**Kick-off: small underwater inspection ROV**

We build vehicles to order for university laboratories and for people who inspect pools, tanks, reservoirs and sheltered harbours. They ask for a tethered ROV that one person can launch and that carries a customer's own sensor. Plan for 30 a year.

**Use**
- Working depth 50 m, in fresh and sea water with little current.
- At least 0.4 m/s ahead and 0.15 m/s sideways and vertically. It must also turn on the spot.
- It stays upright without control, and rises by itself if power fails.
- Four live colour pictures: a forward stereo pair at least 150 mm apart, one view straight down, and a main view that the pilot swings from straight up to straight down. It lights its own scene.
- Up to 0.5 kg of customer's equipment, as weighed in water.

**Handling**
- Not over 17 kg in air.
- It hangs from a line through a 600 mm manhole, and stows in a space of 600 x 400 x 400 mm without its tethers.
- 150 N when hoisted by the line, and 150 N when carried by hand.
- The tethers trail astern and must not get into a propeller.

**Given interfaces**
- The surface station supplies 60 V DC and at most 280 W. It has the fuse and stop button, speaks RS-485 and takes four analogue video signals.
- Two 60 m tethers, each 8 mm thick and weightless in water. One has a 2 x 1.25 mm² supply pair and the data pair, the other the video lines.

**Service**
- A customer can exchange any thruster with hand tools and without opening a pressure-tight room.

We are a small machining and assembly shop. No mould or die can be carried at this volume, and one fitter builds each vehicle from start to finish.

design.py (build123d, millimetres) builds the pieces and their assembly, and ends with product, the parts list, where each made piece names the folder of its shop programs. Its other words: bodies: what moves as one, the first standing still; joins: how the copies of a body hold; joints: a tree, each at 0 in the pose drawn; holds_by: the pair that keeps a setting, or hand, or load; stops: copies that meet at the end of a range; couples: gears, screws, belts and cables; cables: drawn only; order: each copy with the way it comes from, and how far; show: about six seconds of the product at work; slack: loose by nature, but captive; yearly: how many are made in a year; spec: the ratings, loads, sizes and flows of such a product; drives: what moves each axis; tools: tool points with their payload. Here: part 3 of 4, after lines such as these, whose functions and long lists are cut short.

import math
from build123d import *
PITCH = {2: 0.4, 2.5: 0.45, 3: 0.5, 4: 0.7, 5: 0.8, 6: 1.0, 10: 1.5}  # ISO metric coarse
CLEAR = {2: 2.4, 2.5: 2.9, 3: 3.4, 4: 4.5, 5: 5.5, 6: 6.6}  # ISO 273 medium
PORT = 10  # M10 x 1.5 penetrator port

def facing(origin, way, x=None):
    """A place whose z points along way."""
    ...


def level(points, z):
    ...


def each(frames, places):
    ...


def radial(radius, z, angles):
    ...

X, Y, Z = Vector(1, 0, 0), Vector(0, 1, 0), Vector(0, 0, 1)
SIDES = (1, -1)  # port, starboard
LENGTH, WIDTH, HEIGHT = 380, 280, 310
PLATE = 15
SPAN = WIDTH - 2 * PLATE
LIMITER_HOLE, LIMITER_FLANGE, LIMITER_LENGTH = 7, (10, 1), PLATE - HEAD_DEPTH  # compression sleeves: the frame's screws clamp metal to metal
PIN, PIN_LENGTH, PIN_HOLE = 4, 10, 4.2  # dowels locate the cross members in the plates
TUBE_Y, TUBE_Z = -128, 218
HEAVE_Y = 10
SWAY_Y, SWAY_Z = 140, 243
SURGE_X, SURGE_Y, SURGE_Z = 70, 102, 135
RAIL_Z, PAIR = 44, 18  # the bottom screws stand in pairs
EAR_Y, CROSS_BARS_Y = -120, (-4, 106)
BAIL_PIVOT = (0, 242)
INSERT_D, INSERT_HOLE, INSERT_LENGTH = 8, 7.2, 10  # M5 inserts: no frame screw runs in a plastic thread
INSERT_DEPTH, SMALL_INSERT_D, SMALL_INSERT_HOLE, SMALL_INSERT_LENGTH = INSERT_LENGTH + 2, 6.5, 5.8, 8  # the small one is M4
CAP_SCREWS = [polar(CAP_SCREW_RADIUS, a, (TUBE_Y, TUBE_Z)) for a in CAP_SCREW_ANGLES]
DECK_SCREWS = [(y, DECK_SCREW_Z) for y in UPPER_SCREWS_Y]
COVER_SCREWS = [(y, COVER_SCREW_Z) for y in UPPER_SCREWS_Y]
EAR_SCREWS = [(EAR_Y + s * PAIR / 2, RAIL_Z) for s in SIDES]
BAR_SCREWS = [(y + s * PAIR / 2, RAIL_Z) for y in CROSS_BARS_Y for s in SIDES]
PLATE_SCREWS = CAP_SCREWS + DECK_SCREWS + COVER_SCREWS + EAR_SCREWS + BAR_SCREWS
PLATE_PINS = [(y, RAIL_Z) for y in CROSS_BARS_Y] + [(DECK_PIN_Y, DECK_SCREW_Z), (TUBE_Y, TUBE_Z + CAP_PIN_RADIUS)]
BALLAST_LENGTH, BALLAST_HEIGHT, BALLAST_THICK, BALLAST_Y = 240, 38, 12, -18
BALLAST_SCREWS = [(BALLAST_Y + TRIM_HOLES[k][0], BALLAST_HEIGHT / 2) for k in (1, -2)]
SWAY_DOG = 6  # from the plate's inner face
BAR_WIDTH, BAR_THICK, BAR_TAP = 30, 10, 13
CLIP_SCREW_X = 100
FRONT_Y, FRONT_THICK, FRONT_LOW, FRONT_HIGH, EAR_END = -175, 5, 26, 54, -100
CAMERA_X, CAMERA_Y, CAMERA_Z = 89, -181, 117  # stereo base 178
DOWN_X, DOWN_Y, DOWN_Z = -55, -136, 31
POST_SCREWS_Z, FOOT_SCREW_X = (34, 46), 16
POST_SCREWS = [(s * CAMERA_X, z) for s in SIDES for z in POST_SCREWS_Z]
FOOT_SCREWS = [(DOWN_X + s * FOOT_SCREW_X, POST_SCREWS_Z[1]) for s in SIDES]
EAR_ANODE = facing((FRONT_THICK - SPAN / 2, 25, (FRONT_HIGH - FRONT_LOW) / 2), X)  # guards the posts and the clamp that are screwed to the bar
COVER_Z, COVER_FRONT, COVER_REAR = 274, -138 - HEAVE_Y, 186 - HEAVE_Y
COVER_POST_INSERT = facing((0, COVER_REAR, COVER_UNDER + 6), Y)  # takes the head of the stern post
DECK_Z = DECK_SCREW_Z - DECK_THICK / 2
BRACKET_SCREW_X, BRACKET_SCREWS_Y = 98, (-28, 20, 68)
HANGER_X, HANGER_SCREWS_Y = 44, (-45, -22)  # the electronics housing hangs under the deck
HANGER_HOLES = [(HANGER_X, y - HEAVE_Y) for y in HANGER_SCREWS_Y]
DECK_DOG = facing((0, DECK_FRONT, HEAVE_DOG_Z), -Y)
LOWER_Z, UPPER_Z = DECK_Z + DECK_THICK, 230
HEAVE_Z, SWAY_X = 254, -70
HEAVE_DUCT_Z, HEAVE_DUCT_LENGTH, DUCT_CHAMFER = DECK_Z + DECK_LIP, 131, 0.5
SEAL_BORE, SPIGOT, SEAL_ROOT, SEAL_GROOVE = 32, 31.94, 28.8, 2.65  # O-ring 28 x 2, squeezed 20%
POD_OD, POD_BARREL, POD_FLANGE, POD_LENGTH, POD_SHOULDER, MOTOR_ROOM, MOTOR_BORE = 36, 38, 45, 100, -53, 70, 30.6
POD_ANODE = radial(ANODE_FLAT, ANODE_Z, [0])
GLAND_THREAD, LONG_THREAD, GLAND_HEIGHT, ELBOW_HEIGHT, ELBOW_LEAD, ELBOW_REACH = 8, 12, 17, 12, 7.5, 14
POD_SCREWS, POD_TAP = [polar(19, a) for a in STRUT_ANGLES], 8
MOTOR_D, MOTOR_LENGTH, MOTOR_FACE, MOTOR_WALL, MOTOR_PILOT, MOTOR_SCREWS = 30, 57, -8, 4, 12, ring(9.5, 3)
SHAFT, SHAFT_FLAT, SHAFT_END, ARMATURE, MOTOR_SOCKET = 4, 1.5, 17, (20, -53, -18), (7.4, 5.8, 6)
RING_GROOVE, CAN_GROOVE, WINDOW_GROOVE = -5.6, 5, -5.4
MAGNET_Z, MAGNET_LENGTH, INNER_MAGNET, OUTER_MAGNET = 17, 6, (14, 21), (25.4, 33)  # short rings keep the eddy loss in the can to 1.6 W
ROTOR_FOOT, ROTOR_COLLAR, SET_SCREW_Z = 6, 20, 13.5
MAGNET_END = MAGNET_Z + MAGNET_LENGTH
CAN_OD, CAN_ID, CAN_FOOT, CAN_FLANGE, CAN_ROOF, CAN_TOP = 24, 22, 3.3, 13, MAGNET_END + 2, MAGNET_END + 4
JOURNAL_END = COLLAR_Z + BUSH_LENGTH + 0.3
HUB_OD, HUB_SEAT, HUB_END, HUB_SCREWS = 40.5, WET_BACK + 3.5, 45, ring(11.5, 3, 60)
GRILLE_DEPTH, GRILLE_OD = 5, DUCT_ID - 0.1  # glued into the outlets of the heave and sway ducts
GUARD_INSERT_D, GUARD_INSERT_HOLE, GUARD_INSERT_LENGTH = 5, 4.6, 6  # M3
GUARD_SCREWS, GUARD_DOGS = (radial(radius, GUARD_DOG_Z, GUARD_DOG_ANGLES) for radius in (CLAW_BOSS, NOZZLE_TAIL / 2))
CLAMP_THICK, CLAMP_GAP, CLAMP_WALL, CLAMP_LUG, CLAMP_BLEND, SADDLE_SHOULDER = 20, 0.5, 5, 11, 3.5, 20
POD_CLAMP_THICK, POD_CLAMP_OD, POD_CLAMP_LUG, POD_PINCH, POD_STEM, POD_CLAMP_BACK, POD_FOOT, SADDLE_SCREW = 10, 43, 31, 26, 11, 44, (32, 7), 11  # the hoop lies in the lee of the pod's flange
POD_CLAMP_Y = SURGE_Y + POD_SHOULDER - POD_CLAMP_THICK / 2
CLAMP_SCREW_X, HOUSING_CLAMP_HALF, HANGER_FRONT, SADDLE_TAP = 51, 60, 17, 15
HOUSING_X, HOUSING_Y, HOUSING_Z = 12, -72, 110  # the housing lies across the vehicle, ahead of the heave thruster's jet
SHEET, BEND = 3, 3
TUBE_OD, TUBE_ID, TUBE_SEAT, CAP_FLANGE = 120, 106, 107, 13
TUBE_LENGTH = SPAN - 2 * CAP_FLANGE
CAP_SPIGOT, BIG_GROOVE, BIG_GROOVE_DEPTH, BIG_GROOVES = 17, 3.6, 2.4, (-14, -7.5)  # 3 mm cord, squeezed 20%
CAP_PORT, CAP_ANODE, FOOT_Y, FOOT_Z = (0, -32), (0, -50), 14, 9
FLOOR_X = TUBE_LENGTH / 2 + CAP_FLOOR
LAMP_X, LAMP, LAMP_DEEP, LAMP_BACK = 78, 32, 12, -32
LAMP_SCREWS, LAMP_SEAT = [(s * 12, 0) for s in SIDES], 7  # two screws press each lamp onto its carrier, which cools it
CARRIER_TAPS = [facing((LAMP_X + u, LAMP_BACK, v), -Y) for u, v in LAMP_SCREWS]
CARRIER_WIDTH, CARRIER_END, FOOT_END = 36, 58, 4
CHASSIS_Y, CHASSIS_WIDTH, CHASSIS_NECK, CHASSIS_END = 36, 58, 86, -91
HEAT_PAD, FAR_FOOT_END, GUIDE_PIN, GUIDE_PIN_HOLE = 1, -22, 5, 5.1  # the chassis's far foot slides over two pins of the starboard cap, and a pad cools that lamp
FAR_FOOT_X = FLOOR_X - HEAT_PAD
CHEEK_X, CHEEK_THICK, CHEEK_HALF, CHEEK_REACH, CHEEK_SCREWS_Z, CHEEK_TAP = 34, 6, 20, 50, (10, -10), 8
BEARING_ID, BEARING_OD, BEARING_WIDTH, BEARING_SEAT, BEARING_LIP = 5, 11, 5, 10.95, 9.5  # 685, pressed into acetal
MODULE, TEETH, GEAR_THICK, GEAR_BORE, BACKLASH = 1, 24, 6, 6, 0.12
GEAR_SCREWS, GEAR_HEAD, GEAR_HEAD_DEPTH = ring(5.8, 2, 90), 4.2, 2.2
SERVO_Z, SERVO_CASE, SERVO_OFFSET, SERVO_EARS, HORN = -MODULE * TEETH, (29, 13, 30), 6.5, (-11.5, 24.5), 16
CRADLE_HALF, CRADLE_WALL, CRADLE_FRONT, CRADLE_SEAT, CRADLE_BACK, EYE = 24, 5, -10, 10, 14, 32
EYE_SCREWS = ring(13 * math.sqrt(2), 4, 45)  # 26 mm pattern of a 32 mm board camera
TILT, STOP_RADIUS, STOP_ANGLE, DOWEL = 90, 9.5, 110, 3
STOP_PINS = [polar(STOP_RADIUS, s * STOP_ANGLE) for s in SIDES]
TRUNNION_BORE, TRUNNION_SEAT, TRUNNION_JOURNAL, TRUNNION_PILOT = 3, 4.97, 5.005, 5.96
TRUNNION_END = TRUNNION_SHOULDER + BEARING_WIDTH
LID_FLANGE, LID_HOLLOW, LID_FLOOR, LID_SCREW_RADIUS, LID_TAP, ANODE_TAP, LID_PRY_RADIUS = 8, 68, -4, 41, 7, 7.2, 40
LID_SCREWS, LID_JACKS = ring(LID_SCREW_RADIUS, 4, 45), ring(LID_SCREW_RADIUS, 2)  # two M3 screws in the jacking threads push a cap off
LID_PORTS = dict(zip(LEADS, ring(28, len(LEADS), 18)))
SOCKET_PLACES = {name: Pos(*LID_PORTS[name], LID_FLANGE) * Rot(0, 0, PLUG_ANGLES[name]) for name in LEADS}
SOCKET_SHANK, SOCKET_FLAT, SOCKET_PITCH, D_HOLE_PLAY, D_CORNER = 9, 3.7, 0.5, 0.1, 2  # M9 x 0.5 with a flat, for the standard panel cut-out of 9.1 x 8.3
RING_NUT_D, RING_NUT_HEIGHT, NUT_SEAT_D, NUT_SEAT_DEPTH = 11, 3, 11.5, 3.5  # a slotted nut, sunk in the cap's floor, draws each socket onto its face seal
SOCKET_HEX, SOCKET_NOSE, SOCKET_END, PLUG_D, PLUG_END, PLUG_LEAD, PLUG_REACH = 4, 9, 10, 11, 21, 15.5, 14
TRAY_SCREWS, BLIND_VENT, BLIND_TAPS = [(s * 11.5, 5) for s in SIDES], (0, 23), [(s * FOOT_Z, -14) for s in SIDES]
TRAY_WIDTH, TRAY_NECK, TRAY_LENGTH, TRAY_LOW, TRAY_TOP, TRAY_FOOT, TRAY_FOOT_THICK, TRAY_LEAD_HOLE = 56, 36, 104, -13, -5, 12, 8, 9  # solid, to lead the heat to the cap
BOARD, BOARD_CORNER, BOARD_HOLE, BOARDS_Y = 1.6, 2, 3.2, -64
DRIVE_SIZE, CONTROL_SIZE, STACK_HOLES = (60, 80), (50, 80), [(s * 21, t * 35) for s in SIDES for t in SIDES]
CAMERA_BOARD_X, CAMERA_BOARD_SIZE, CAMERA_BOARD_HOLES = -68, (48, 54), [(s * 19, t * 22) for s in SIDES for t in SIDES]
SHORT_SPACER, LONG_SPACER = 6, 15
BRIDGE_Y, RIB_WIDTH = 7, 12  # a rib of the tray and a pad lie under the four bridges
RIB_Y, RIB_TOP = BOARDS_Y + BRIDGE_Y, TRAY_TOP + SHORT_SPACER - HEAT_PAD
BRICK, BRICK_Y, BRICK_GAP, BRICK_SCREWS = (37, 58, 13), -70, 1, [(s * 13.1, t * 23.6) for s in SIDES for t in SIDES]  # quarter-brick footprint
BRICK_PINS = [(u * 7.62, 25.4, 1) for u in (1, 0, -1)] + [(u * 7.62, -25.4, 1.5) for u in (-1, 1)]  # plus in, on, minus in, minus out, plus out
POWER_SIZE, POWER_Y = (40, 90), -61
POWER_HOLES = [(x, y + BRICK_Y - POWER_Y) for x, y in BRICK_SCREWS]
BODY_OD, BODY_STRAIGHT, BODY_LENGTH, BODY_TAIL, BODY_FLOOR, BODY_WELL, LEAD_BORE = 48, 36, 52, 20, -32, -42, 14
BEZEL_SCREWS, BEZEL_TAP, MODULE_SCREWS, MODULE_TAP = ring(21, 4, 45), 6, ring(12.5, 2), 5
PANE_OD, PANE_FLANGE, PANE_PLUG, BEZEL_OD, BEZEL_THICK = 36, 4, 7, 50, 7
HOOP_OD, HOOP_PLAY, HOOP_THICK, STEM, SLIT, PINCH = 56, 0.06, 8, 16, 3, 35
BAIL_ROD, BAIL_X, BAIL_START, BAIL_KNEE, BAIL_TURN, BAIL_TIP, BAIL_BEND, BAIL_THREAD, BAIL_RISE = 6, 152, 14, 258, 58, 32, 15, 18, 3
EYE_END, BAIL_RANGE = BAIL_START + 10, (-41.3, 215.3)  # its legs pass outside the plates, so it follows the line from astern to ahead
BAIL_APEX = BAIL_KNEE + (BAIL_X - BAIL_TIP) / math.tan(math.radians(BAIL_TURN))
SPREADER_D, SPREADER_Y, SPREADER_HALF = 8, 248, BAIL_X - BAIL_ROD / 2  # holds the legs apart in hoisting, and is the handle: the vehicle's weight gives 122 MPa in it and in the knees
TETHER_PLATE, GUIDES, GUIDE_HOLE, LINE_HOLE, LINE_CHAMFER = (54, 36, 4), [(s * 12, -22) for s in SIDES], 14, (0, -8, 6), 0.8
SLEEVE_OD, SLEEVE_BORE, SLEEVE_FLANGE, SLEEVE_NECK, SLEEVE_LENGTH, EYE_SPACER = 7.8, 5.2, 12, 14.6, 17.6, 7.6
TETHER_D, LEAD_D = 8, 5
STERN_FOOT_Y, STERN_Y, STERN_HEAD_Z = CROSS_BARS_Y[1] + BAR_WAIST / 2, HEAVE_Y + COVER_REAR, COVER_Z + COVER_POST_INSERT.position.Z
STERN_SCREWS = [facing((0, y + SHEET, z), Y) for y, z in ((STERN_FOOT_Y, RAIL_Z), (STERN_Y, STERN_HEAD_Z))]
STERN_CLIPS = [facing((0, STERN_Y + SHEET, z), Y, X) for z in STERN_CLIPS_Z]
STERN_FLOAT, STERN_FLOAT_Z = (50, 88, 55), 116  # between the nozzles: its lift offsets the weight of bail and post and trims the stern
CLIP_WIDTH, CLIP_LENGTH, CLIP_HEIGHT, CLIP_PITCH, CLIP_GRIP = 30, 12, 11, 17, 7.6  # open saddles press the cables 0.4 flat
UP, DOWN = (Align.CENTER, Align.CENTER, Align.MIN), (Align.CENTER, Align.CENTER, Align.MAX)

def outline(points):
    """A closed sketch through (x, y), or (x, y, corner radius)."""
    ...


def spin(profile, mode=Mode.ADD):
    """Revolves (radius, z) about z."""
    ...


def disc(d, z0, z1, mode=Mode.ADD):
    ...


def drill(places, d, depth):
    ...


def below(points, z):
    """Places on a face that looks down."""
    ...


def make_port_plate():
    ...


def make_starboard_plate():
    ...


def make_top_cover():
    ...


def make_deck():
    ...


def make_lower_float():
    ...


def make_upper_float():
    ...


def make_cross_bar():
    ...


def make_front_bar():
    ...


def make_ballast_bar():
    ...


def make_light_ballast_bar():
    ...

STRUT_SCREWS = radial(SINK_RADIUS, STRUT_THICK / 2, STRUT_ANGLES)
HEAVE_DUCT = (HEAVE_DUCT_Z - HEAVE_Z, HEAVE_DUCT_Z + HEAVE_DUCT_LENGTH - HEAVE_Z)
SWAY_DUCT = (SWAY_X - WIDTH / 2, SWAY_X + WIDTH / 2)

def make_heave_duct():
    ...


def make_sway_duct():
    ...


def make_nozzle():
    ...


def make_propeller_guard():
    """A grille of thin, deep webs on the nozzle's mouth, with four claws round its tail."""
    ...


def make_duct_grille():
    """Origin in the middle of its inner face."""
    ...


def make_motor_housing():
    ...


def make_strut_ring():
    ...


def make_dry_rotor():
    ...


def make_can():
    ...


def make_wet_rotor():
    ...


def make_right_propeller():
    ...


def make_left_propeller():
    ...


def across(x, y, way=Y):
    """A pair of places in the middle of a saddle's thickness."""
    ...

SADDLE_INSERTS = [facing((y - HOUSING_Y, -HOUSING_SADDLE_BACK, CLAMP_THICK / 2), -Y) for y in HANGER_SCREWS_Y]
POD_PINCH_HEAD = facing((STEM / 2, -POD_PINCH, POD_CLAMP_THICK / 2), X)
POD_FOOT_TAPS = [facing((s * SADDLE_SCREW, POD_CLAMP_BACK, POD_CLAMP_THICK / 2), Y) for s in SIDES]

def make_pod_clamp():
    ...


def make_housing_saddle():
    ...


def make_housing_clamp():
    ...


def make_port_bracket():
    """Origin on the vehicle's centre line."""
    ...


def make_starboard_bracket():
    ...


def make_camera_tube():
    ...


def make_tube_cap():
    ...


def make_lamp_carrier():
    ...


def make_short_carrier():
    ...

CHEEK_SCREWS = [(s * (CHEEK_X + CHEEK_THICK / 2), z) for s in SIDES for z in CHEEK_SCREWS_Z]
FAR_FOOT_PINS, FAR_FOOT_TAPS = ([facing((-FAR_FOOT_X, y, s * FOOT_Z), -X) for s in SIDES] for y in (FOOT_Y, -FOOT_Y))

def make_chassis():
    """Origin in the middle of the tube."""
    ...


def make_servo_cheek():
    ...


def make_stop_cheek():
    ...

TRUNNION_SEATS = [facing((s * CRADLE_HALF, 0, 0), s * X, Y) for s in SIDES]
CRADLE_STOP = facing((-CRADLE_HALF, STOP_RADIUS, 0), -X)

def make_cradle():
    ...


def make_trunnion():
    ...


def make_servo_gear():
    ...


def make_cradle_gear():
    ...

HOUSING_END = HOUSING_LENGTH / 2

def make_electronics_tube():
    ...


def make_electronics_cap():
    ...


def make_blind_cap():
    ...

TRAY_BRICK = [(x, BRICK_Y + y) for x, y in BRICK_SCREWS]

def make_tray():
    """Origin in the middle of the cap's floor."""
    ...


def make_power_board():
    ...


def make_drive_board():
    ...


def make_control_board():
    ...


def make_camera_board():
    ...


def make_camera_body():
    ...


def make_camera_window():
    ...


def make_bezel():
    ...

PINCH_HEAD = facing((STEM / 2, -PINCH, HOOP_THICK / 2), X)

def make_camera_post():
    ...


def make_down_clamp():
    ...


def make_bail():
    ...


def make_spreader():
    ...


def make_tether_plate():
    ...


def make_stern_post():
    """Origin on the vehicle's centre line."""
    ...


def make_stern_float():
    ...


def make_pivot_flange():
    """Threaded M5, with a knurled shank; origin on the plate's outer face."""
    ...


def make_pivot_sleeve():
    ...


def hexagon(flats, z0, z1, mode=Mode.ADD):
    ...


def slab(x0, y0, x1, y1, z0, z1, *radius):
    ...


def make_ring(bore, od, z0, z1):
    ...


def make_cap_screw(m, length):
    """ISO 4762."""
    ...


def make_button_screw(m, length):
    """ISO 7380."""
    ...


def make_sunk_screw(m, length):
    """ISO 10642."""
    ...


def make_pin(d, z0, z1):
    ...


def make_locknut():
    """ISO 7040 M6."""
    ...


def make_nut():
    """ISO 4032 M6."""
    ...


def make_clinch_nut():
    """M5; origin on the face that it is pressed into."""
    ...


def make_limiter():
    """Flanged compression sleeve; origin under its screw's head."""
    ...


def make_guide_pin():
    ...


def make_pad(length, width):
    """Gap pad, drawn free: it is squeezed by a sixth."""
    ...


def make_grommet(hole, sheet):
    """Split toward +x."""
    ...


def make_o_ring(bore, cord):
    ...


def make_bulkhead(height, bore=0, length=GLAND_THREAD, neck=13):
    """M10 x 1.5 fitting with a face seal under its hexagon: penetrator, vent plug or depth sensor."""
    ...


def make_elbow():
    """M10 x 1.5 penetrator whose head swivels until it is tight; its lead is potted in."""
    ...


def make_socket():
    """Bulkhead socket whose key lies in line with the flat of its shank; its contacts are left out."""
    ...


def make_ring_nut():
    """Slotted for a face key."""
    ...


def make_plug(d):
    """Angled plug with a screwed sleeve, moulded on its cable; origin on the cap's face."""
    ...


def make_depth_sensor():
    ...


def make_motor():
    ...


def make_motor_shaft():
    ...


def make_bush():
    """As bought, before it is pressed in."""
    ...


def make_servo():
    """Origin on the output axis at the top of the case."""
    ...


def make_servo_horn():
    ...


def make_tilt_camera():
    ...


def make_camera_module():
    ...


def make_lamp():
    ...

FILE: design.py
def make_converter():
    """Origin in the middle of its baseplate."""
    foot = -BRICK[2] - BRICK_GAP
    with BuildPart() as brick:
        slab(-BRICK[0] / 2, -BRICK[1] / 2, BRICK[0] / 2, BRICK[1] / 2, -BRICK[2], 0, 2)
        with Locations(*level(BRICK_SCREWS, foot)):
            Cylinder(2.5, BRICK_GAP, align=UP)
        for x, y, d in BRICK_PINS:
            with Locations((x, y, -BRICK[2])):
                Cylinder(d / 2, BRICK_GAP + BOARD + 1, align=DOWN)
        drill(level(BRICK_SCREWS, 0), 3, -foot)
    return brick.part


def make_spacer(length):
    """Hexagon spacer M3, male and female."""
    with BuildPart() as spacer:
        hexagon(5, 0, length)
        disc(3, -5, 0)
        drill([Pos(0, 0, length)], 3, min(length - 1.2, 7))
    return spacer.part


def make_desiccant():
    with BuildPart() as capsule:
        slab(-14, -7, 14, 7, 0, 7, 3)
        drill([Pos(s * FOOT_Z, 0, 7) for s in SIDES], CLEAR[3], 7)
    return capsule.part


def make_anode(d, height, m):
    with BuildPart() as anode:
        spin([(CLEAR[m] / 2, 0), (d / 2, 0), (d / 2 - 1.5, height, 2), (CLEAR[m] / 2, height)])
    return anode.part


def make_cable_clip():
    """An open twin saddle that is laid over both tether cables; origin under its screw."""
    half = CLIP_WIDTH / 2
    with BuildPart() as clip:
        extrude(Plane.XZ * outline([(-half, 0), (half, 0), (half, CLIP_HEIGHT, 6), (-half, CLIP_HEIGHT, 6)]), CLIP_LENGTH / 2, both=True)
        with BuildSketch(Plane.XZ):
            with GridLocations(CLIP_PITCH, 0, 2, 1):
                SlotOverall(2 * CLIP_GRIP, TETHER_D, rotation=90)
        extrude(amount=CLIP_LENGTH / 2, both=True, mode=Mode.SUBTRACT)
        drill([Pos(0, 0, CLIP_HEIGHT)], CLEAR[5], CLIP_HEIGHT)
    return clip.part


def make_rod_eye():
    with BuildPart() as eye:
        with Locations(facing((0, 0, 0), X)):
            Cylinder(8, 6)
        with Locations(facing((0, 7, 0), Y)):
            Cone(3, 5, 4, align=UP)
            with Locations((0, 0, 4)):
                Cylinder(5, EYE_END - 11, align=UP)
        drill([facing((3, 0, 0), X)], 8.1, 6)
        drill([facing((0, EYE_END, 0), Y)], BAIL_ROD, EYE_END - BAIL_START + 1.5)
    return eye.part


# ---------------------------------------------------------------- places
ON_PLATE = {s: facing((s * SPAN / 2, 0, 0), s * X, s * Y) for s in SIDES}
THRUSTERS = {"port": facing((SURGE_X, SURGE_Y, SURGE_Z), Y, -Z), "starboard": facing((-SURGE_X, SURGE_Y, SURGE_Z), Y, -Z),
             "heave": facing((0, HEAVE_Y, HEAVE_Z), Z, Y), "sway": facing((SWAY_X, SWAY_Y, SWAY_Z), -X, -Z)}
PODS = list(THRUSTERS.values())
POD_CLAMPS = [facing((s * SURGE_X, POD_CLAMP_Y - s * POD_CLAMP_THICK / 2, SURGE_Z), s * Y, Z) for s in SIDES]
TUBE = Pos(0, TUBE_Y, TUBE_Z)
CAPS = [TUBE * facing((s * TUBE_LENGTH / 2, 0, 0), s * X, s * Y) for s in SIDES]
CARRIERS = [TUBE, TUBE * Rot(0, 180, 0)]
CAMERA_BOARD = TUBE * facing((CAMERA_BOARD_X, CHASSIS_Y - SHORT_SPACER, 0), -Y, X)
SERVO = TUBE * facing((CHEEK_X, 0, SERVO_Z), X, Y)
HORN_AT = SERVO * Rot(0, 0, 180 / TEETH)
SERVO_GEAR = HORN_AT * Pos(0, 0, -3.5) * Rot(0, 180, 0)
CRADLE_GEAR = TUBE * TRUNNION_SEATS[0]
STOP_CHEEK = TUBE * facing((-CHEEK_X - CHEEK_THICK, 0, 0), X, Y)
TUBE_DESICCANT = TUBE * facing((0, CHASSIS_Y + SHEET, 0), Y, X)
LID, BLIND_LID = LIDS = [facing((HOUSING_X + s * HOUSING_END, HOUSING_Y, HOUSING_Z), s * X, s * Y) for s in SIDES]
LID_DESICCANT = BLIND_LID * facing((0, BLIND_TAPS[0][1], LID_FLOOR), -Z, X)
TRAY = Pos(HOUSING_X + HOUSING_END + LID_FLOOR, HOUSING_Y, HOUSING_Z) * Rot(0, 0, -90)
DRIVE_BOARD = TRAY * Pos(0, BOARDS_Y, TRAY_TOP + SHORT_SPACER)
CONTROL_BOARD = DRIVE_BOARD * Pos(0, 0, BOARD + LONG_SPACER)
POWER_BOARD = TRAY * Pos(0, POWER_Y, TRAY_LOW - BRICK[2] - BRICK_GAP - BOARD)
HOUSING_PROBE = POWER_BOARD * facing((0, -20, 0), -Z)
HOUSING_CLAMP = facing((HANGER_X + CLAMP_THICK / 2, HOUSING_Y, HOUSING_Z), -X, Y)
HANGER_SEATS = each([Pos(0, HEAVE_Y, DECK_Z)], level(HANGER_HOLES, LIMITER_LENGTH + LIMITER_FLANGE[1]))
BRACKET_SCREWS = below([(s * BRACKET_SCREW_X, y) for s in SIDES for y in BRACKET_SCREWS_Y], DECK_Z)
CAMERAS = [facing((s * CAMERA_X, CAMERA_Y, CAMERA_Z), -Y, X) for s in SIDES] + [facing((DOWN_X, DOWN_Y, DOWN_Z), -Z, X)]
POSTS = [facing((s * CAMERA_X, FRONT_Y + FRONT_THICK + HOOP_THICK, CAMERA_Z), -Y, X) for s in SIDES]
DOWN_CLAMP = facing((DOWN_X, DOWN_Y, POST_SCREWS_Z[1] + HOOP_THICK / 2), -Z, X)
CLIPS = [Pos(CLIP_SCREW_X, y, RAIL_Z + BAR_THICK / 2) for y in CROSS_BARS_Y] + STERN_CLIPS
BAIL = Pos(0, *BAIL_PIVOT) * Rot(BAIL_RISE, 0, 0)
GRIP = BAIL * Pos(0, BAIL_APEX - BAIL_ROD / 2, -TETHER_PLATE[2] / 2)


def on_plates(points, depth):
    """Places on the starboard plate, then on the port plate, so far out from the inner face."""
    return [facing((s * (SPAN / 2 + depth), y, z), s * X) for s in (-1, 1) for y, z in points]


def elbow(frame, z, way):
    """A place on a nose that looks down, whose x is the way the lead leaves."""
    return facing((frame * Pos(0, 0, z)).position, -frame.z_axis.direction, way)


POD_GLANDS = [elbow(at, -POD_LENGTH, way) for at, way in zip(PODS, (Z, -Z, X, -Z))]
CAMERA_GLANDS = [elbow(at, -BODY_LENGTH, way) for at, way in zip(CAMERAS, (X, Z, X))]
TUBE_GLAND, TUBE_VENT = each(CAPS, [Pos(*CAP_PORT, CAP_FLANGE) * Rot(0, 0, -18)])
SOCKETS = {name: LID * at for name, at in SOCKET_PLACES.items()}
SOCKET_NUTS = each([LID], below(LID_PORTS.values(), LID_FLOOR + NUT_SEAT_DEPTH))
FIXED_CAMERAS = ("port camera", "starboard camera", "down camera")
LARGE_ANODES = [BLIND_LID * Pos(0, 0, LID_FLANGE), Pos(0, FRONT_Y, FRONT_LOW) * EAR_ANODE]
SMALL_ANODES = each(PODS, POD_ANODE) + each(CAPS, level([CAP_ANODE], CAP_FLANGE))
TETHER_GUIDES = [GRIP * Pos(x, y, TETHER_PLATE[2] / 2) * Rot(0, 0, 180 * (x > 0)) for x, y in GUIDES]  # each grommet's slit faces away from its slot
SEAT = LIMITER_LENGTH + LIMITER_FLANGE[1]
PIVOTS = on_plates([BAIL_PIVOT], PLATE)

if __name__ == "__main__":
    cross_bar, sleeve, rod_eye, clip, clinch_nut = make_cross_bar(), make_pivot_sleeve(), make_rod_eye(), make_cable_clip(), make_clinch_nut()
    pod, strut_ring, dry_rotor, can, wet_rotor, propeller = make_motor_housing(), make_strut_ring(), make_dry_rotor(), make_can(), make_wet_rotor(), make_right_propeller()
    nozzle, guard, pod_clamp, motor, motor_shaft, bush = make_nozzle(), make_propeller_guard(), make_pod_clamp(), make_motor(), make_motor_shaft(), make_bush()
    inner_magnet, outer_magnet = make_ring(*INNER_MAGNET, MAGNET_Z, MAGNET_END), make_ring(*OUTER_MAGNET, MAGNET_Z, MAGNET_END)
    tube_cap, lamp, trunnion, guide_pin = make_tube_cap(), make_lamp(), make_trunnion(), make_guide_pin()
    body, window, bezel, module, post = make_camera_body(), make_camera_window(), make_bezel(), make_camera_module(), make_camera_post()
    outer_ring, inner_ring, dowel = make_ring(7.6, BEARING_OD, 0, BEARING_WIDTH), make_ring(BEARING_ID, 6.9, 0, BEARING_WIDTH), make_pin(DOWEL + 0.08, 0, 12)
    small_seal, tube_seal, lid_seal = make_o_ring(28, 2), make_o_ring(102, 3), make_o_ring(71, 3)
    angled, socket, ring_nut, plug, tether_plug = make_elbow(), make_socket(), make_ring_nut(), make_plug(LEAD_D), make_plug(TETHER_D)
    vent, nut, guide = make_bulkhead(11), make_nut(), make_grommet(GUIDE_HOLE, TETHER_PLATE[2])
    pivot_flange, washer_m5, duct_grille = make_pivot_flange(), make_ring(5.3, 10, 0, 1), make_duct_grille()
    limiter, frame_pin, eye_spacer = make_limiter(), make_pin(PIN + 0.08, -PIN_LENGTH / 2, PIN_LENGTH / 2), make_ring(8, 14, 0, EYE_SPACER)

    frame_insert, small_insert = make_ring(5, INSERT_D, -INSERT_LENGTH, 0), make_ring(4, SMALL_INSERT_D, -SMALL_INSERT_LENGTH, 0)
    guard_insert = make_ring(3, GUARD_INSERT_D, -GUARD_INSERT_LENGTH, 0)
    anode, small_anode = make_anode(24, 8, 4), make_anode(14, 6, 3)
    short_spacer, long_spacer, desiccant, probe = make_spacer(SHORT_SPACER), make_spacer(LONG_SPACER), make_desiccant(), make_pin(6, 0, 3)
    washer_m6, locknut, set_screw = make_ring(6.4, 12, 0, 1.6), make_locknut(), make_pin(3, -6, 0)
    cap = {size: make_cap_screw(*size) for size in ((2, 6), (2, 8), (2.5, 6), (2.5, 8), (3, 5), (3, 6), (3, 8), (3, 10), (3, 12), (3, 14), (3, 16), (3, 20), (4, 10), (4, 12), (4, 14),
                                                    (5, 14), (5, 16), (5, 20), (5, 25), (6, 25))}
    button = {size: make_button_screw(*size) for size in ((3, 8), (3, 14), (4, 10), (4, 25), (5, 16))}
    sunk = {size: make_sunk_screw(*size) for size in ((3, 10), (3, 12), (4, 12))}
    bearings = [TUBE * facing((s * CHEEK_X, 0, 0), s * X) for s in SIDES]
    big_seals = [Pos(0, 0, z + BIG_GROOVE / 2) for z in BIG_GROOVES]
    assembly = Compound(children=[
        ON_PLATE[-1] * make_starboard_plate(),  # Starboard plate-1
        ON_PLATE[1] * make_port_plate(),  # Port plate-1
        Pos(0, HEAVE_Y, COVER_Z) * make_top_cover(),  # Top cover-1
        Pos(0, HEAVE_Y, DECK_Z) * make_deck(),  # Deck-1
        Pos(0, HEAVE_Y, LOWER_Z) * make_lower_float(),  # Lower float-1
        Pos(0, HEAVE_Y, UPPER_Z) * make_upper_float(),  # Upper float-1
        *[Pos(0, y, RAIL_Z) * cross_bar for y in CROSS_BARS_Y],  # Cross bar
        Pos(0, FRONT_Y, FRONT_LOW) * make_front_bar(),  # Front bar-1
        *[at * limiter for at in on_plates(PLATE_SCREWS, SEAT) + HANGER_SEATS],  # Screw sleeve
        *[at * frame_pin for at in on_plates(PLATE_PINS, 0)],  # Frame pin
        *[at * frame_insert for at in on_plates(DECK_SCREWS, 0)],  # Deck insert
        *[at * frame_insert for at in on_plates(COVER_SCREWS, 0)],  # Cover insert
        *[at * cap[5, 16] for at in on_plates(CAP_SCREWS, SEAT)],  # Tube screw
        *[at * cap[5, 16] for at in on_plates(DECK_SCREWS, SEAT)],  # Deck screw
        *[at * cap[5, 16] for at in on_plates(COVER_SCREWS, SEAT)],  # Cover screw
        *[at * cap[5, 14] for at in on_plates(EAR_SCREWS, SEAT)],  # Front bar screw
        *[at * cap[5, 20] for at in on_plates(BAR_SCREWS, SEAT)],  # Cross bar screw
        facing((-WIDTH / 2, BALLAST_Y, BALLAST_HEIGHT / 2), -X, Y) * make_light_ballast_bar(),  # Light ballast bar-1
        facing((WIDTH / 2, BALLAST_Y, BALLAST_HEIGHT / 2), X, Y) * make_ballast_bar(),  # Ballast bar-1
        *[at * Rot(180, 0, 0) * washer_m6 for at in on_plates(BALLAST_SCREWS, 0)],  # Ballast washer
        *[at * Rot(180, 0, 0) * cap[6, 25] for at in on_plates(BALLAST_SCREWS, -1.6)],  # Ballast screw
        *[at * clip for at in CLIPS],  # Cable clip
        *[at * Pos(0, 0, CLIP_HEIGHT) * cap[5, 20] for at in CLIPS],  # Clip screw
        make_stern_post(),  # Stern post-1
        Pos(0, STERN_Y, STERN_FLOAT_Z) * make_stern_float(),  # Stern float-1
        *[at * Pos(0, 0, -SHEET) * Rot(180, 0, 0) * clinch_nut for at in STERN_CLIPS],  # Clinch nut
        Pos(0, HEAVE_Y, COVER_Z) * COVER_POST_INSERT * small_insert,  # Stern insert-1
        *[at * button[4, 10] for at in STERN_SCREWS],  # Stern post screw

        *[at * pod for at in PODS],  # Motor housing
        *[at * strut_ring for at in PODS],  # Strut ring
        *[at * motor for at in PODS],  # Motor
        *[at * motor_shaft for at in PODS],  # Motor shaft
        *[at * cap[2.5, 8] for at in each(PODS, level(MOTOR_SCREWS, MOTOR_FACE + MOTOR_WALL))],  # Motor screw
        *[at * dry_rotor for at in PODS],  # Dry rotor
        *[at * set_screw for at in each(PODS, radial(SHAFT_FLAT + 6, SET_SCREW_Z, [0]))],  # Set screw
        *[at * inner_magnet for at in PODS],  # Inner magnet
        *[at * can for at in PODS],  # Can
        *[at * Pos(0, 0, RING_GROOVE + SEAL_GROOVE / 2) * small_seal for at in PODS],  # Pod O-ring
        *[at * Pos(0, 0, CAN_GROOVE + SEAL_GROOVE / 2) * small_seal for at in PODS],  # Can O-ring
        *[at * cap[3, 20] for at in each(PODS, level(POD_SCREWS, CAN_FLANGE))],  # Can screw
        *[at * wet_rotor for at in PODS],  # Wet rotor
        *[at * outer_magnet for at in PODS],  # Outer magnet
        *[at * bush for at in PODS],  # Bush
        *[THRUSTERS[name] * propeller for name in ("port", "heave", "sway")],  # Right propeller
        THRUSTERS["starboard"] * make_left_propeller(),  # Left propeller-1
        *[at * cap[3, 8] for at in each(PODS, level(HUB_SCREWS, HUB_SEAT))],  # Hub screw
        *[at * Pos(0, 0, JOURNAL_END) * washer_m6 for at in PODS],  # Thrust washer
        *[at * Pos(0, 0, JOURNAL_END + 1.6) * locknut for at in PODS],  # Propeller nut
        *[at * angled for at in POD_GLANDS],  # Pod penetrator
        *[at * small_anode for at in SMALL_ANODES],  # Small anode
        *[at * Pos(0, 0, 6) * cap[3, 10] for at in SMALL_ANODES],  # Small anode screw
        *[at * nozzle for at in PODS[:2]],  # Nozzle
        *[at * guard for at in PODS[:2]],  # Propeller guard
        *[at * guard_insert for at in each(PODS[:2], GUARD_SCREWS)],  # Guard insert
        *[at * button[3, 8] for at in each(PODS[:2], GUARD_SCREWS)],  # Guard screw
        THRUSTERS["heave"] * make_heave_duct(),  # Heave duct-1
        THRUSTERS["sway"] * make_sway_duct(),  # Sway duct-1
        *[THRUSTERS[name] * Pos(0, 0, duct[1] - DUCT_CHAMFER - GRILLE_DEPTH) * duct_grille for name, duct in (("heave", HEAVE_DUCT), ("sway", SWAY_DUCT))],  # Duct grille
        *[at * sunk[3, 10] for at in each(PODS, STRUT_SCREWS)],  # Strut screw
        Pos(0, HEAVE_Y, DECK_Z) * DECK_DOG * button[4, 25],  # Heave dog screw-1
        *[facing((s * (SPAN / 2 + SWAY_DOG), LENGTH / 2, SWAY_Z), Y) * button[4, 10] for s in (-1, 1)],  # Sway dog screw
        make_port_bracket(),  # Port bracket-1
        make_starboard_bracket(),  # Starboard bracket-1
        *[at * small_insert for at in BRACKET_SCREWS],  # Bracket insert
        *[at * Pos(0, 0, SHEET) * cap[4, 10] for at in BRACKET_SCREWS],  # Bracket screw
        *[at * pod_clamp for at in POD_CLAMPS],  # Pod clamp
        *[at * Pos(0, 0, SHEET) * cap[4, 10] for at in each(POD_CLAMPS, POD_FOOT_TAPS)],  # Saddle screw
        *[at * POD_PINCH_HEAD * cap[3, 16] for at in POD_CLAMPS],  # Pod clamp screw

        TUBE * facing((0, 0, 0), X) * make_camera_tube(),  # Camera tube-1
        *[at * tube_cap for at in CAPS],  # Tube cap
        *[at * tube_seal for at in each(CAPS, big_seals)],  # Tube O-ring
        TUBE_GLAND * angled,  # Tube penetrator-1
        *[at * vent for at in (TUBE_VENT, BLIND_LID * Pos(*BLIND_VENT, LID_FLANGE))],  # Vent plug
        CARRIERS[0] * make_lamp_carrier(),  # Lamp carrier-1
        CARRIERS[1] * make_short_carrier(),  # Short carrier-1
        *[at * facing((LAMP_X, LAMP_BACK, 0), -Y, X) * lamp for at in CARRIERS],  # Lamp
        *[at * Pos(0, 0, LAMP_SEAT) * cap[3, 10] for at in each(CARRIERS, CARRIER_TAPS)],  # Lamp screw
        *[TUBE * facing((FLOOR_X - SHEET, -FOOT_Y, s * FOOT_Z), -X) * cap[3, 8] for s in SIDES],  # Carrier screw
        *[TUBE * at * Pos(0, 0, -2 * SHEET) * Rot(180, 0, 0) * cap[3, 6] for at in FAR_FOOT_TAPS],  # Short carrier screw
        TUBE * make_chassis(),  # Chassis-1
        *[TUBE * facing((FLOOR_X - SHEET, FOOT_Y, s * FOOT_Z), -X) * cap[3, 8] for s in SIDES],  # Chassis screw
        *[TUBE * facing((-FLOOR_X, FOOT_Y, s * FOOT_Z), X) * guide_pin for s in SIDES],  # Chassis pin
        TUBE * facing((-FAR_FOOT_X, FAR_FOOT_END + 15, 0), -X, Y) * make_pad(30, CARRIER_WIDTH),  # Lamp pad-1
        TUBE * facing((CHEEK_X, 0, 0), X, Y) * make_servo_cheek(),  # Servo cheek-1
        STOP_CHEEK * make_stop_cheek(),  # Stop cheek-1
        *[TUBE * facing((x, CHASSIS_Y + SHEET, z), Y) * cap[3, 10] for x, z in CHEEK_SCREWS],  # Cheek screw
        *[at * outer_ring for at in bearings],  # Bearing outer ring
        *[at * inner_ring for at in bearings],  # Bearing inner ring
        TUBE * make_cradle(),  # Cradle-1
        *[TUBE * at * trunnion for at in TRUNNION_SEATS],  # Trunnion
        *[at * dowel for at in [TUBE * CRADLE_STOP * Pos(0, 0, -CRADLE_WALL)] + each([STOP_CHEEK], level(STOP_PINS, 0))],  # Stop pin
        TUBE * TRUNNION_SEATS[1] * make_ring(2, TRUNNION_BORE + 0.08, -CRADLE_WALL - 1, TRUNNION_END + 2),  # Lead bush-1
        TUBE * make_tilt_camera(),  # Tilt camera-1
        *[TUBE * facing((x, CRADLE_BACK, z), Y) * cap[2, 8] for x, z in EYE_SCREWS],  # Tilt camera screw
        CRADLE_GEAR * make_cradle_gear(),  # Cradle gear-1
        *[CRADLE_GEAR * at * cap[2, 8] for at in level(GEAR_SCREWS, GEAR_THICK - GEAR_HEAD_DEPTH)],  # Cradle gear screw
        SERVO * make_servo(),  # Servo-1
        HORN_AT * make_servo_horn(),  # Servo horn-1
        *[SERVO * Pos(y, 0, CHEEK_THICK + 2) * cap[2, 8] for y in SERVO_EARS],  # Servo screw
        SERVO_GEAR * make_servo_gear(),  # Servo gear-1
        *[SERVO_GEAR * at * cap[2, 6] for at in level(GEAR_SCREWS, GEAR_THICK - GEAR_HEAD_DEPTH)],  # Servo gear screw
        CAMERA_BOARD * make_camera_board(),  # Camera board-1
        *[at * short_spacer for at in each([CAMERA_BOARD], level(CAMERA_BOARD_HOLES, -SHORT_SPACER)) + each([DRIVE_BOARD], level(STACK_HOLES, -SHORT_SPACER))],  # Short spacer
        *[at * cap[3, 5] for at in each([CAMERA_BOARD], level(CAMERA_BOARD_HOLES, BOARD)) + each([CONTROL_BOARD], level(STACK_HOLES, BOARD))],  # Board screw
        *[at * desiccant for at in (TUBE_DESICCANT, LID_DESICCANT)],  # Desiccant
        *[at * cap[3, 12] for at in each([TUBE_DESICCANT, LID_DESICCANT], [Pos(s * FOOT_Z, 0, 7) for s in SIDES])],  # Desiccant screw
        *[at * probe for at in (TUBE * facing((FLOOR_X, 14, -40), -X), HOUSING_PROBE)],  # Leak probe

        facing((HOUSING_X, HOUSING_Y, HOUSING_Z), X, Y) * make_electronics_tube(),  # Electronics tube-1
        LID * make_electronics_cap(),  # Electronics cap-1
        BLIND_LID * make_blind_cap(),  # Blind cap-1
        *[at * lid_seal for at in each(LIDS, big_seals)],  # Housing O-ring
        *[at * cap[3, 14] for at in each(LIDS, level(LID_SCREWS, LID_FLANGE))],  # Cap screw
        *[SOCKETS[name] * socket for name in THRUSTERS],  # Thruster socket
        *[SOCKETS[name] * plug for name in THRUSTERS],  # Thruster plug
        *[SOCKETS[name] * socket for name in FIXED_CAMERAS],  # Camera socket
        *[SOCKETS[name] * plug for name in FIXED_CAMERAS],  # Camera plug
        SOCKETS["tube"] * socket,  # Tube socket-1
        SOCKETS["tube"] * plug,  # Tube plug-1
        SOCKETS["video"] * socket,  # Video socket-1
        SOCKETS["video"] * tether_plug,  # Video plug-1
        SOCKETS["power"] * socket,  # Power socket-1
        SOCKETS["power"] * tether_plug,  # Power plug-1
        *[at * ring_nut for at in SOCKET_NUTS],  # Socket nut
        LID * Pos(0, 0, LID_FLANGE) * make_depth_sensor(),  # Depth sensor-1
        *[at * anode for at in LARGE_ANODES],  # Anode
        LARGE_ANODES[0] * Pos(0, 0, 8) * cap[4, 14],  # Anode screw-1
        LARGE_ANODES[1] * Pos(0, 0, 8) * cap[4, 12],  # Bar anode screw-1
        TRAY * make_tray(),  # Tray-1
        *[TRAY * facing((x, -TRAY_FOOT_THICK, z), -Y) * cap[4, 14] for x, z in TRAY_SCREWS],  # Tray screw
        TRAY * Pos(0, BRICK_Y, TRAY_LOW) * make_converter(),  # Converter-1
        *[TRAY * at * button[3, 14] for at in level(TRAY_BRICK, TRAY_TOP)],  # Converter screw
        POWER_BOARD * make_power_board(),  # Power board-1
        *[POWER_BOARD * at * button[3, 8] for at in below(POWER_HOLES, 0)],  # Power board screw
        TRAY * Pos(0, RIB_Y, RIB_TOP) * make_pad(TRAY_WIDTH, RIB_WIDTH),  # Bridge pad-1
        DRIVE_BOARD * make_drive_board(),  # Drive board-1
        *[DRIVE_BOARD * at * long_spacer for at in level(STACK_HOLES, BOARD)],  # Long spacer
        CONTROL_BOARD * make_control_board(),  # Control board-1
        HOUSING_CLAMP * make_housing_saddle(),  # Housing saddle-1
        HOUSING_CLAMP * make_housing_clamp(),  # Housing clamp-1
        *[HOUSING_CLAMP * at * frame_insert for at in SADDLE_INSERTS],  # Saddle insert
        *[HOUSING_CLAMP * at * cap[5, 25] for at in across(CLAMP_SCREW_X, CLAMP_LUG)],  # Housing clamp screw
        *[at * button[5, 16] for at in HANGER_SEATS],  # Housing saddle screw

        *[at * body for at in CAMERAS],  # Camera body
        *[at * module for at in CAMERAS],  # Camera module
        *[at * cap[2.5, 6] for at in each(CAMERAS, level(MODULE_SCREWS, BODY_FLOOR + 2))],  # Module screw
        *[at * window for at in CAMERAS],  # Camera window
        *[at * Pos(0, 0, WINDOW_GROOVE + SEAL_GROOVE / 2) * small_seal for at in CAMERAS],  # Window O-ring
        *[at * bezel for at in CAMERAS],  # Bezel
        *[at * sunk[3, 12] for at in each(CAMERAS, level(BEZEL_SCREWS, BEZEL_THICK))],  # Bezel screw
        *[at * angled for at in CAMERA_GLANDS[:2]],  # Stereo penetrator
        CAMERA_GLANDS[2] * make_bulkhead(GLAND_HEIGHT, LEAD_D + 0.2),  # Camera penetrator-1
        *[at * post for at in POSTS],  # Camera post
        DOWN_CLAMP * make_down_clamp(),  # Down clamp-1
        *[at * PINCH_HEAD * cap[3, 16] for at in POSTS + [DOWN_CLAMP]],  # Pinch screw
        *[facing((x, FRONT_Y, z), -Y) * sunk[4, 12] for x, z in POST_SCREWS + FOOT_SCREWS],  # Post screw

        BAIL * make_bail(),  # Bail-1
        *[BAIL * Pos(s * BAIL_X, 0, 0) * rod_eye for s in SIDES],  # Rod eye
        *[BAIL * facing((s * BAIL_X, EYE_END, 0), Y, Z) * nut for s in SIDES],  # Eye nut
        GRIP * make_tether_plate(),  # Tether plate-1
        *[at * guide for at in TETHER_GUIDES],  # Tether grommet
        BAIL * facing((0, SPREADER_Y, 0), X) * make_spreader(),  # Spreader-1
        *[at * pivot_flange for at in PIVOTS],  # Pivot flange
        *[at * washer_m5 for at in PIVOTS],  # Pivot washer
        *[at * Pos(0, 0, 1) * eye_spacer for at in PIVOTS],  # Eye spacer
        *[at * Pos(0, 0, 1) * sleeve for at in PIVOTS],  # Pivot sleeve
        *[at * Pos(0, 0, 1 + SLEEVE_LENGTH) * cap[5, 25] for at in PIVOTS],  # Pivot screw
    ])


# ---------------------------------------------------------------- product
def copies(name, first=1, last=None):
    return [f"{name}-{k}" for k in range(first, (last or first) + 1)]


def share(name, k, count):
    """The copies that belong to the k-th of several like units."""
    return copies(name, (k - 1) * count + 1, k * count)


def made(name, material, finish):
    return {name: {"folder": name.lower().replace(" ", "_"), "material": material, "finish": finish}}


def made_of(material, finish, *names):
    return {k: v for name in names for k, v in made(name, material, finish).items()}


def stainless(size, *names):
    return {name: {"bought": size, "material": "stainless steel 316", "finish": "stainless steel"} for name in names}


def unit(bought, finish, material, grams, *names, **more):
    return {name: {"bought": bought, "finish": finish, "material": material, "grams": grams, **more} for name in names}


def thread(male, m, start, end, pitch=None):
    return {"male": male, "d": m, "pitch": pitch or PITCH[m], "from": list(start), "to": list(end)}


def connector(name, poles):
    """A keyed bulkhead socket and the angled plug that is moulded on its lead."""
    shank = thread(True, SOCKET_SHANK, (0, 0, NUT_SEAT_DEPTH + 0.5 - LONG_THREAD), (0, 0, -LONG_THREAD), SOCKET_PITCH)
    sleeve = thread(False, SOCKET_NOSE, (0, 0, SOCKET_HEX + 0.5), (0, 0, SOCKET_END), 0.75)
    return {**unit(f"underwater bulkhead socket M9 x 0.5 with flat, {poles}, keyed, with face O-ring and tails, 10 bar", BLACK, "aluminium", 7, f"{name} socket",
                   threads=[shank, thread(True, SOCKET_NOSE, (0, 0, SOCKET_HEX), (0, 0, SOCKET_END), 0.75)]),
            **unit(f"underwater plug, angled, {poles}, keyed, with O-ring and screwed sleeve, 10 bar", "black plastic", "PA6", 5, f"{name} plug", threads=[sleeve])}


def plain_insert(m, d, length, grams, *names):
    return unit(f"self-tapping threaded insert M{m}, {d} x {length}, stainless", "stainless steel", "stainless steel 316", grams, *names,
                threads=[thread(True, d, (0, 0, 0), (0, 0, -length), -1), thread(False, m, (0, 0, 0), (0, 0, -length))])


BLACK = "black anodised"
MOTOR = "DC motor 30 x 57, 24 V 22 W, 0.075 N m at 2800 rpm, 1.5 A, ball bearings, keyed 2-pole socket"
SERVO_NAME = "mini servo 29 x 13 x 30, 5 V, metal gears 200:1, potentiometer, 0.3 N m, with disc horn"
M10, M10_LONG = ([thread(True, PORT, (0, 0, 0), (0, 0, -length))] for length in (GLAND_THREAD, LONG_THREAD))
pieces = {
    **made_of("HDPE", "white plastic", "Port plate", "Starboard plate", "Top cover"),
    **made_of("HDPE", "black plastic", "Deck"),
    **made_of("foam", "dark grey foam", "Lower float", "Upper float", "Stern float"),  # rigid closed-cell PVC buoyancy foam
    **made_of("PVC", "black plastic", "Heave duct", "Sway duct"),
    **made_of("acetal (POM)", "black plastic", "Nozzle", "Housing saddle", "Housing clamp", "Servo cheek", "Stop cheek", "Cradle gear", "Bezel"),
    **made_of("ASA", "black plastic", "Right propeller", "Left propeller", "Propeller guard", "Duct grille"),
    **made_of("acrylic", "clear", "Camera tube", "Camera window"),
    **made_of("aluminium 6061-T6", BLACK, "Cross bar", "Motor housing", "Strut ring", "Wet rotor", "Tube cap", "Cradle", "Electronics tube", "Electronics cap", "Blind cap", "Camera body", "Camera post", "Down clamp", "Pod clamp"),
    **made_of("aluminium 5052-H32", BLACK, "Port bracket", "Starboard bracket", "Lamp carrier", "Short carrier", "Chassis", "Stern post"),
    **made_of("aluminium 6061-T6", "aluminium", "Tray"),
    **made_of("stainless steel 316", "stainless steel", "Front bar", "Ballast bar", "Light ballast bar", "Bail", "Spreader", "Tether plate", "Pivot sleeve", "Pivot flange"),
    **made_of("stainless steel 303", "stainless steel", "Trunnion"),
    **made_of("titanium grade 2", "titanium", "Can"),
    **made_of("free-cutting steel 11SMnPb30", "blackened steel", "Dry rotor"),
    **made_of("brass C360", "brass", "Servo gear"),
    **made_of("FR4", "green plastic", "Power board", "Drive board", "Control board", "Camera board"),
    **stainless("ISO4762 M2x6", "Servo gear screw"),
    **stainless("ISO4762 M2x8", "Tilt camera screw", "Cradle gear screw", "Servo screw"),
    **stainless("ISO4762 M2.5x6", "Module screw"),
    **stainless("ISO4762 M2.5x8", "Motor screw"),
    **stainless("ISO4762 M3x5", "Board screw"),
    **stainless("ISO4762 M3x6", "Short carrier screw"),
    **stainless("ISO4762 M3x8", "Hub screw", "Carrier screw", "Chassis screw"),
    **stainless("ISO4762 M3x10", "Cheek screw", "Lamp screw", "Small anode screw"),
    **stainless("ISO4762 M3x12", "Desiccant screw"),
    **stainless("ISO4762 M3x14", "Cap screw"),
    **stainless("ISO4762 M3x16", "Pinch screw", "Pod clamp screw"),
    **stainless("ISO4762 M3x20", "Can screw"),
    **stainless("ISO4762 M4x10", "Bracket screw", "Saddle screw"),
    **stainless("ISO4762 M4x12", "Bar anode screw"),
    **stainless("ISO4762 M4x14", "Anode screw", "Tray screw"),
    **stainless("ISO4762 M5x14", "Front bar screw"),
    **stainless("ISO4762 M5x16", "Tube screw", "Deck screw", "Cover screw"),
    **stainless("ISO4762 M5x20", "Cross bar screw", "Clip screw"),
    **stainless("ISO4762 M5x25", "Pivot screw", "Housing clamp screw"),
    **stainless("ISO4762 M6x25", "Ballast screw"),
    **stainless("ISO7380 M3x8", "Guard screw", "Power board screw"),
    **stainless("ISO7380 M3x14", "Converter screw"),
    **stainless("ISO7380 M4x10", "Sway dog screw", "Stern post screw"),
    **stainless("ISO7380 M4x25", "Heave dog screw"),
    **stainless("ISO7380 M5x16", "Housing saddle screw"),
    **stainless("ISO10642 M3x10", "Strut screw"),
    **stainless("ISO10642 M3x12", "Bezel screw"),
    **stainless("ISO10642 M4x12", "Post screw"),
    **stainless("ISO4026 M3x6", "Set screw"),
    **stainless("ISO7040 M6", "Propeller nut"),
    **stainless("ISO4032 M6", "Eye nut"),
    **stainless("ISO7089 M5", "Pivot washer"),
    **stainless("ISO7089 M6", "Ballast washer", "Thrust washer"),
    **stainless("grooved pin ISO 8740, 3 x 12", "Stop pin"),
    **stainless("grooved pin ISO 8740, 4 x 10", "Frame pin"),
    **{name: {"bought": "BEARING 685"} for name in ("Bearing outer ring", "Bearing inner ring")},
    **{name: {"bought": f"ORING {size}", "material": "rubber NBR"} for name, size in (("Pod O-ring", "28x2"), ("Can O-ring", "28x2"), ("Window O-ring", "28x2"), ("Tube O-ring", "102x3"), ("Housing O-ring", "71x3"))},
    **unit(MOTOR, "zinc steel", "steel", 135, "Motor", threads=[thread(False, 2.5, (*p, MOTOR_FACE), (*p, MOTOR_FACE - 5.5)) for p in MOTOR_SCREWS]),
    **unit(MOTOR, "stainless steel", "steel", 60, "Motor shaft"),
    **unit("ring magnet NdFeB 21 x 14 x 6, 8 poles", "nickel", "steel", 8.7, "Inner magnet"),
    **unit("ring magnet NdFeB 33 x 25.4 x 6, 8 poles, potted in epoxy with its back iron", "black plastic", "steel", 14, "Outer magnet"),
    **unit("polymer flange bush 8 x 10 x 15, for use under water, with three flushing grooves", "grey plastic", "PTFE", 1, "Bush"),
    **unit("cable gland M10 x 1.5 for 5 mm cable, bulkhead penetrator with face O-ring, 10 bar", BLACK, "aluminium", 7, "Camera penetrator", threads=M10),
    **unit("cable gland M10 x 1.5 for 5 mm cable, swivel elbow penetrator with face O-ring, 10 bar", BLACK, "aluminium", 6, "Pod penetrator", "Tube penetrator", "Stereo penetrator", threads=M10),
    **connector("Thruster", "2 poles 5 A"),
    **connector("Camera", "3 poles 1 A"),
    **connector("Tube", "12 poles 1 A"),
    **connector("Video", "8 poles 1 A"),
    **connector("Power", "4 poles 10 A"),

    **unit("slotted ring nut M9 x 0.5, 11 x 3, for bulkhead sockets", "nickel", "brass", 0.8, "Socket nut", threads=[thread(False, SOCKET_SHANK, (0, 0, 0), (0, 0, RING_NUT_HEIGHT), SOCKET_PITCH)]),
    **unit("vent plug M10 x 1.5 with O-rings", BLACK, "aluminium", 7, "Vent plug", threads=M10),
    **unit("depth sensor 30 bar, I2C, 3.3 V, M10 x 1.5 with face O-ring", "stainless steel", "stainless steel 316", 16, "Depth sensor", threads=M10_LONG),
    **unit("LED lamp module 32 x 32, 24 V 5.8 W, white, with its own current regulator", "white plastic", "aluminium", 22, "Lamp"),
    **unit("colour CCD camera 32 x 32, 12 V 1.2 W, with M12 lens", "black plastic", "aluminium", 35, "Tilt camera", threads=[thread(False, 2, (x, CRADLE_SEAT, z), (x, CRADLE_SEAT - 5, z)) for x, z in EYE_SCREWS]),
    **unit("colour CCD camera 19 mm with flange, 12 V 1.2 W, with M12 lens", "black plastic", "aluminium", 18, "Camera module"),
    **unit(SERVO_NAME, "black plastic", "PA6", 20, "Servo"),
    **unit(SERVO_NAME, "aluminium", "aluminium", 2, "Servo horn", threads=[thread(False, 2, (*p, -3.5), (*p, -0.6)) for p in GEAR_SCREWS]),
    **unit("isolated DC converter, quarter brick, 36 to 75 V in, 24 V 300 W out, 93%, with overload and thermal cut-out", "black plastic", "aluminium", 70, "Converter",
           threads=[thread(False, 3, (*p, 0), (*p, -BRICK[2] - BRICK_GAP)) for p in BRICK_SCREWS]),
    **unit("thermal pad 56 x 12 x 1.2, insulating, 3 W/mK", "grey rubber", "silicone", 2, "Bridge pad"),
    **unit("thermal pad 30 x 36 x 1.2, 3 W/mK", "grey rubber", "silicone", 3, "Lamp pad"),
    **unit("locating pin 5 x 9 with cone point and M3 stud, stainless", "stainless steel", "stainless steel 303", 1.3, "Chassis pin", threads=[thread(True, 3, (0, 0, 0), (0, 0, -4.5))]),
    **unit("hexagon spacer M3 x 6, male and female", "brass", "brass", 1, "Short spacer", threads=[thread(True, 3, (0, 0, 0), (0, 0, -5)), thread(False, 3, (0, 0, SHORT_SPACER), (0, 0, 1.2))]),
    **unit("hexagon spacer M3 x 15, male and female", "brass", "brass", 2.5, "Long spacer", threads=[thread(True, 3, (0, 0, 0), (0, 0, -5)), thread(False, 3, (0, 0, LONG_SPACER), (0, 0, LONG_SPACER - 7))]),
    **unit("split rubber grommet, bore 11, for a 14 mm hole in 4 mm sheet", "black rubber", "rubber NBR", 0.9, "Tether grommet"),
    **unit("PTFE tube 3 x 2, as a cable bush", "white plastic", "PTFE", 0.2, "Lead bush"),
    **unit("flanged compression sleeve for M5, 7 x 8, knurled, stainless", "stainless steel", "stainless steel 316", 1.4, "Screw sleeve"),
    **unit("spacer ring 8 x 14 x 7.6, acetal", "black plastic", "acetal (POM)", 1.1, "Eye spacer"),
    **plain_insert(5, INSERT_D, INSERT_LENGTH, 2.2, "Deck insert", "Cover insert", "Saddle insert"),
    **plain_insert(4, SMALL_INSERT_D, SMALL_INSERT_LENGTH, 1.2, "Bracket insert", "Stern insert"),
    **plain_insert(3, GUARD_INSERT_D, GUARD_INSERT_LENGTH, 0.6, "Guard insert"),
    **unit("self-clinching nut M5 for 3 mm sheet, stainless", "stainless steel", "stainless steel 303", 0.9, "Clinch nut", threads=[thread(False, 5, (0, 0, -2.2), (0, 0, 2))]),
    **unit("silica gel capsule 28 x 14 x 7", "white plastic", "PP", 3, "Desiccant"),
    **unit("leak probe, self-adhesive, 6 mm", "white plastic", "ABS", 0.2, "Leak probe"),
    **unit("zinc disc anode 24 x 8", "zinc", "zinc", 22, "Anode"),
    **unit("zinc disc anode 14 x 6", "zinc", "zinc", 5, "Small anode"),
    **unit("twin saddle clamp for two 8 mm cables, open, with one screw between them", "black plastic", "PA6", 2.5, "Cable clip"),
    **unit("stainless eye end M6, bore 8.1", "stainless steel", "stainless steel 316", 13, "Rod eye", threads=[thread(False, BAIL_ROD, (0, EYE_END, 0), (0, BAIL_START - 1.5, 0))]),
}

PROPELLERS = dict(zip(THRUSTERS, ("Right propeller-1", "Left propeller-1", "Right propeller-2", "Right propeller-3")))
NUMBERED = list(enumerate(THRUSTERS, 1))
# Dry and wet rotor never touch: their ring magnets lock pole to pole through the can's wall and slip at about 0.35 N m. They are listed as one body
bodies = {
    "frame": ["Starboard plate-1"],
    **{f"{name} propeller": [f"{part}-{k}" for part in ("Motor shaft", "Dry rotor", "Set screw", "Inner magnet", "Outer magnet", "Wet rotor", "Bush")] + [PROPELLERS[name]] + share("Hub screw", k, 3) for k, name in NUMBERED},
    "cradle": ["Cradle-1", "Tilt camera-1", "Cradle gear-1", "Stop pin-1", "Lead bush-1"] + copies("Trunnion", 1, 2) + copies("Bearing inner ring", 1, 2) + copies("Tilt camera screw", 1, 4) + copies("Cradle gear screw", 1, 2),
    "servo output": ["Servo horn-1", "Servo gear-1"] + copies("Servo gear screw", 1, 2),
    "bail": ["Bail-1", "Spreader-1", "Tether plate-1"] + copies("Rod eye", 1, 2) + copies("Eye nut", 1, 2) + copies("Tether grommet", 1, 2),
}

# Screws are set with threadlocker, except beside acrylic; wet ones in aluminium take a sealing paste. Each pod, each tube cap, the front bar and the electronics housing has a zinc anode.
# Converter, tray and cap meet on thermal paste: with 13 W from the converter and 2 W from the bridges the tray stands about 20 K over the water.
MEMBERS, HANGER_SLEEVES = ["Cross bar-1", "Cross bar-2", "Deck-1"], copies("Screw sleeve", 2 * len(PLATE_SCREWS) + 1, 2 * len(PLATE_SCREWS) + 2)
joins = [
    *[[f"{a}-{k}", f"{b}-{k}", how] for k, _ in NUMBERED for a, b, how in (("Inner magnet", "Dry rotor", "glue"), ("Outer magnet", "Wet rotor", "glue"), ("Bush", "Wet rotor", "press"))],
    *[[f"Motor housing-{k}", f"Pod clamp-{k}", "clamp"] for k in (1, 2)],
    ["Electronics tube-1", "Housing clamp-1", "clamp"],
    *[[f"Camera body-{k}", hoop, "clamp"] for k, hoop in enumerate(("Camera post-1", "Camera post-2", "Down clamp-1"), 1)],
    *[[f"Trunnion-{k}", "Cradle-1", "glue"] for k in (1, 2)],  # retaining compound
    ["Lead bush-1", "Trunnion-2", "press"],
    *[[f"Bearing inner ring-{k}", f"Trunnion-{k}", "press"] for k in (1, 2)],
    ["Bearing outer ring-1", "Servo cheek-1", "press"], ["Bearing outer ring-2", "Stop cheek-1", "press"],  # each bearing is shut in between its cheek's lip and its trunnion's shoulder
    ["Stop pin-1", "Cradle-1", "press"], ["Stop pin-2", "Stop cheek-1", "press"], ["Stop pin-3", "Stop cheek-1", "press"],
    *[[sleeve, plate, "press"] for k, plate in ((1, "Starboard plate-1"), (2, "Port plate-1")) for sleeve in share("Screw sleeve", k, len(PLATE_SCREWS))],
    *[[sleeve, "Deck-1", "press"] for sleeve in HANGER_SLEEVES],
    ["Pivot flange-1", "Starboard plate-1", "press"], ["Pivot flange-2", "Port plate-1", "press"],
    ["Duct grille-1", "Heave duct-1", "glue"], ["Duct grille-2", "Sway duct-1", "glue"],  # epoxy
    *[[pin, member, "press"] for pin, member in zip(copies("Frame pin", 1, 8), MEMBERS + ["Tube cap-2"] + MEMBERS + ["Tube cap-1"])],
    ["Leak probe-1", "Tube cap-1", "glue"], ["Leak probe-2", "Power board-1", "glue"],
    *[[nut, "Stern post-1", "press"] for nut in copies("Clinch nut", 1, 2)], ["Stern float-1", "Stern post-1", "glue"],  # epoxy
    ["Converter-1", "Power board-1", "solder"],
    ["Bridge pad-1", "Tray-1", "glue"], ["Lamp pad-1", "Chassis-1", "glue"],  # the pads are sold with an adhesive face
    ["Tether plate-1", "Bail-1", "weld"], ["Spreader-1", "Bail-1", "weld"],  # TIG
]


def xyz(v):
    return [round(c, 3) + 0.0 for c in v]


def axis(at):
    return at.z_axis.direction


def put(names, way=None, travel=40, **more):
    return {"put": [names] if isinstance(names, str) else names, **({"from": xyz(way), "travel": travel} if way is not None else {}), **more}


def screws_in(name, first, places, travel=40):
    """One step for each screw, along its own axis."""
    return [put(f"{name}-{first + k}", axis(at), travel) for k, at in enumerate(places)]


def group(name, *steps):
    return {"group": name, "steps": list(steps)}
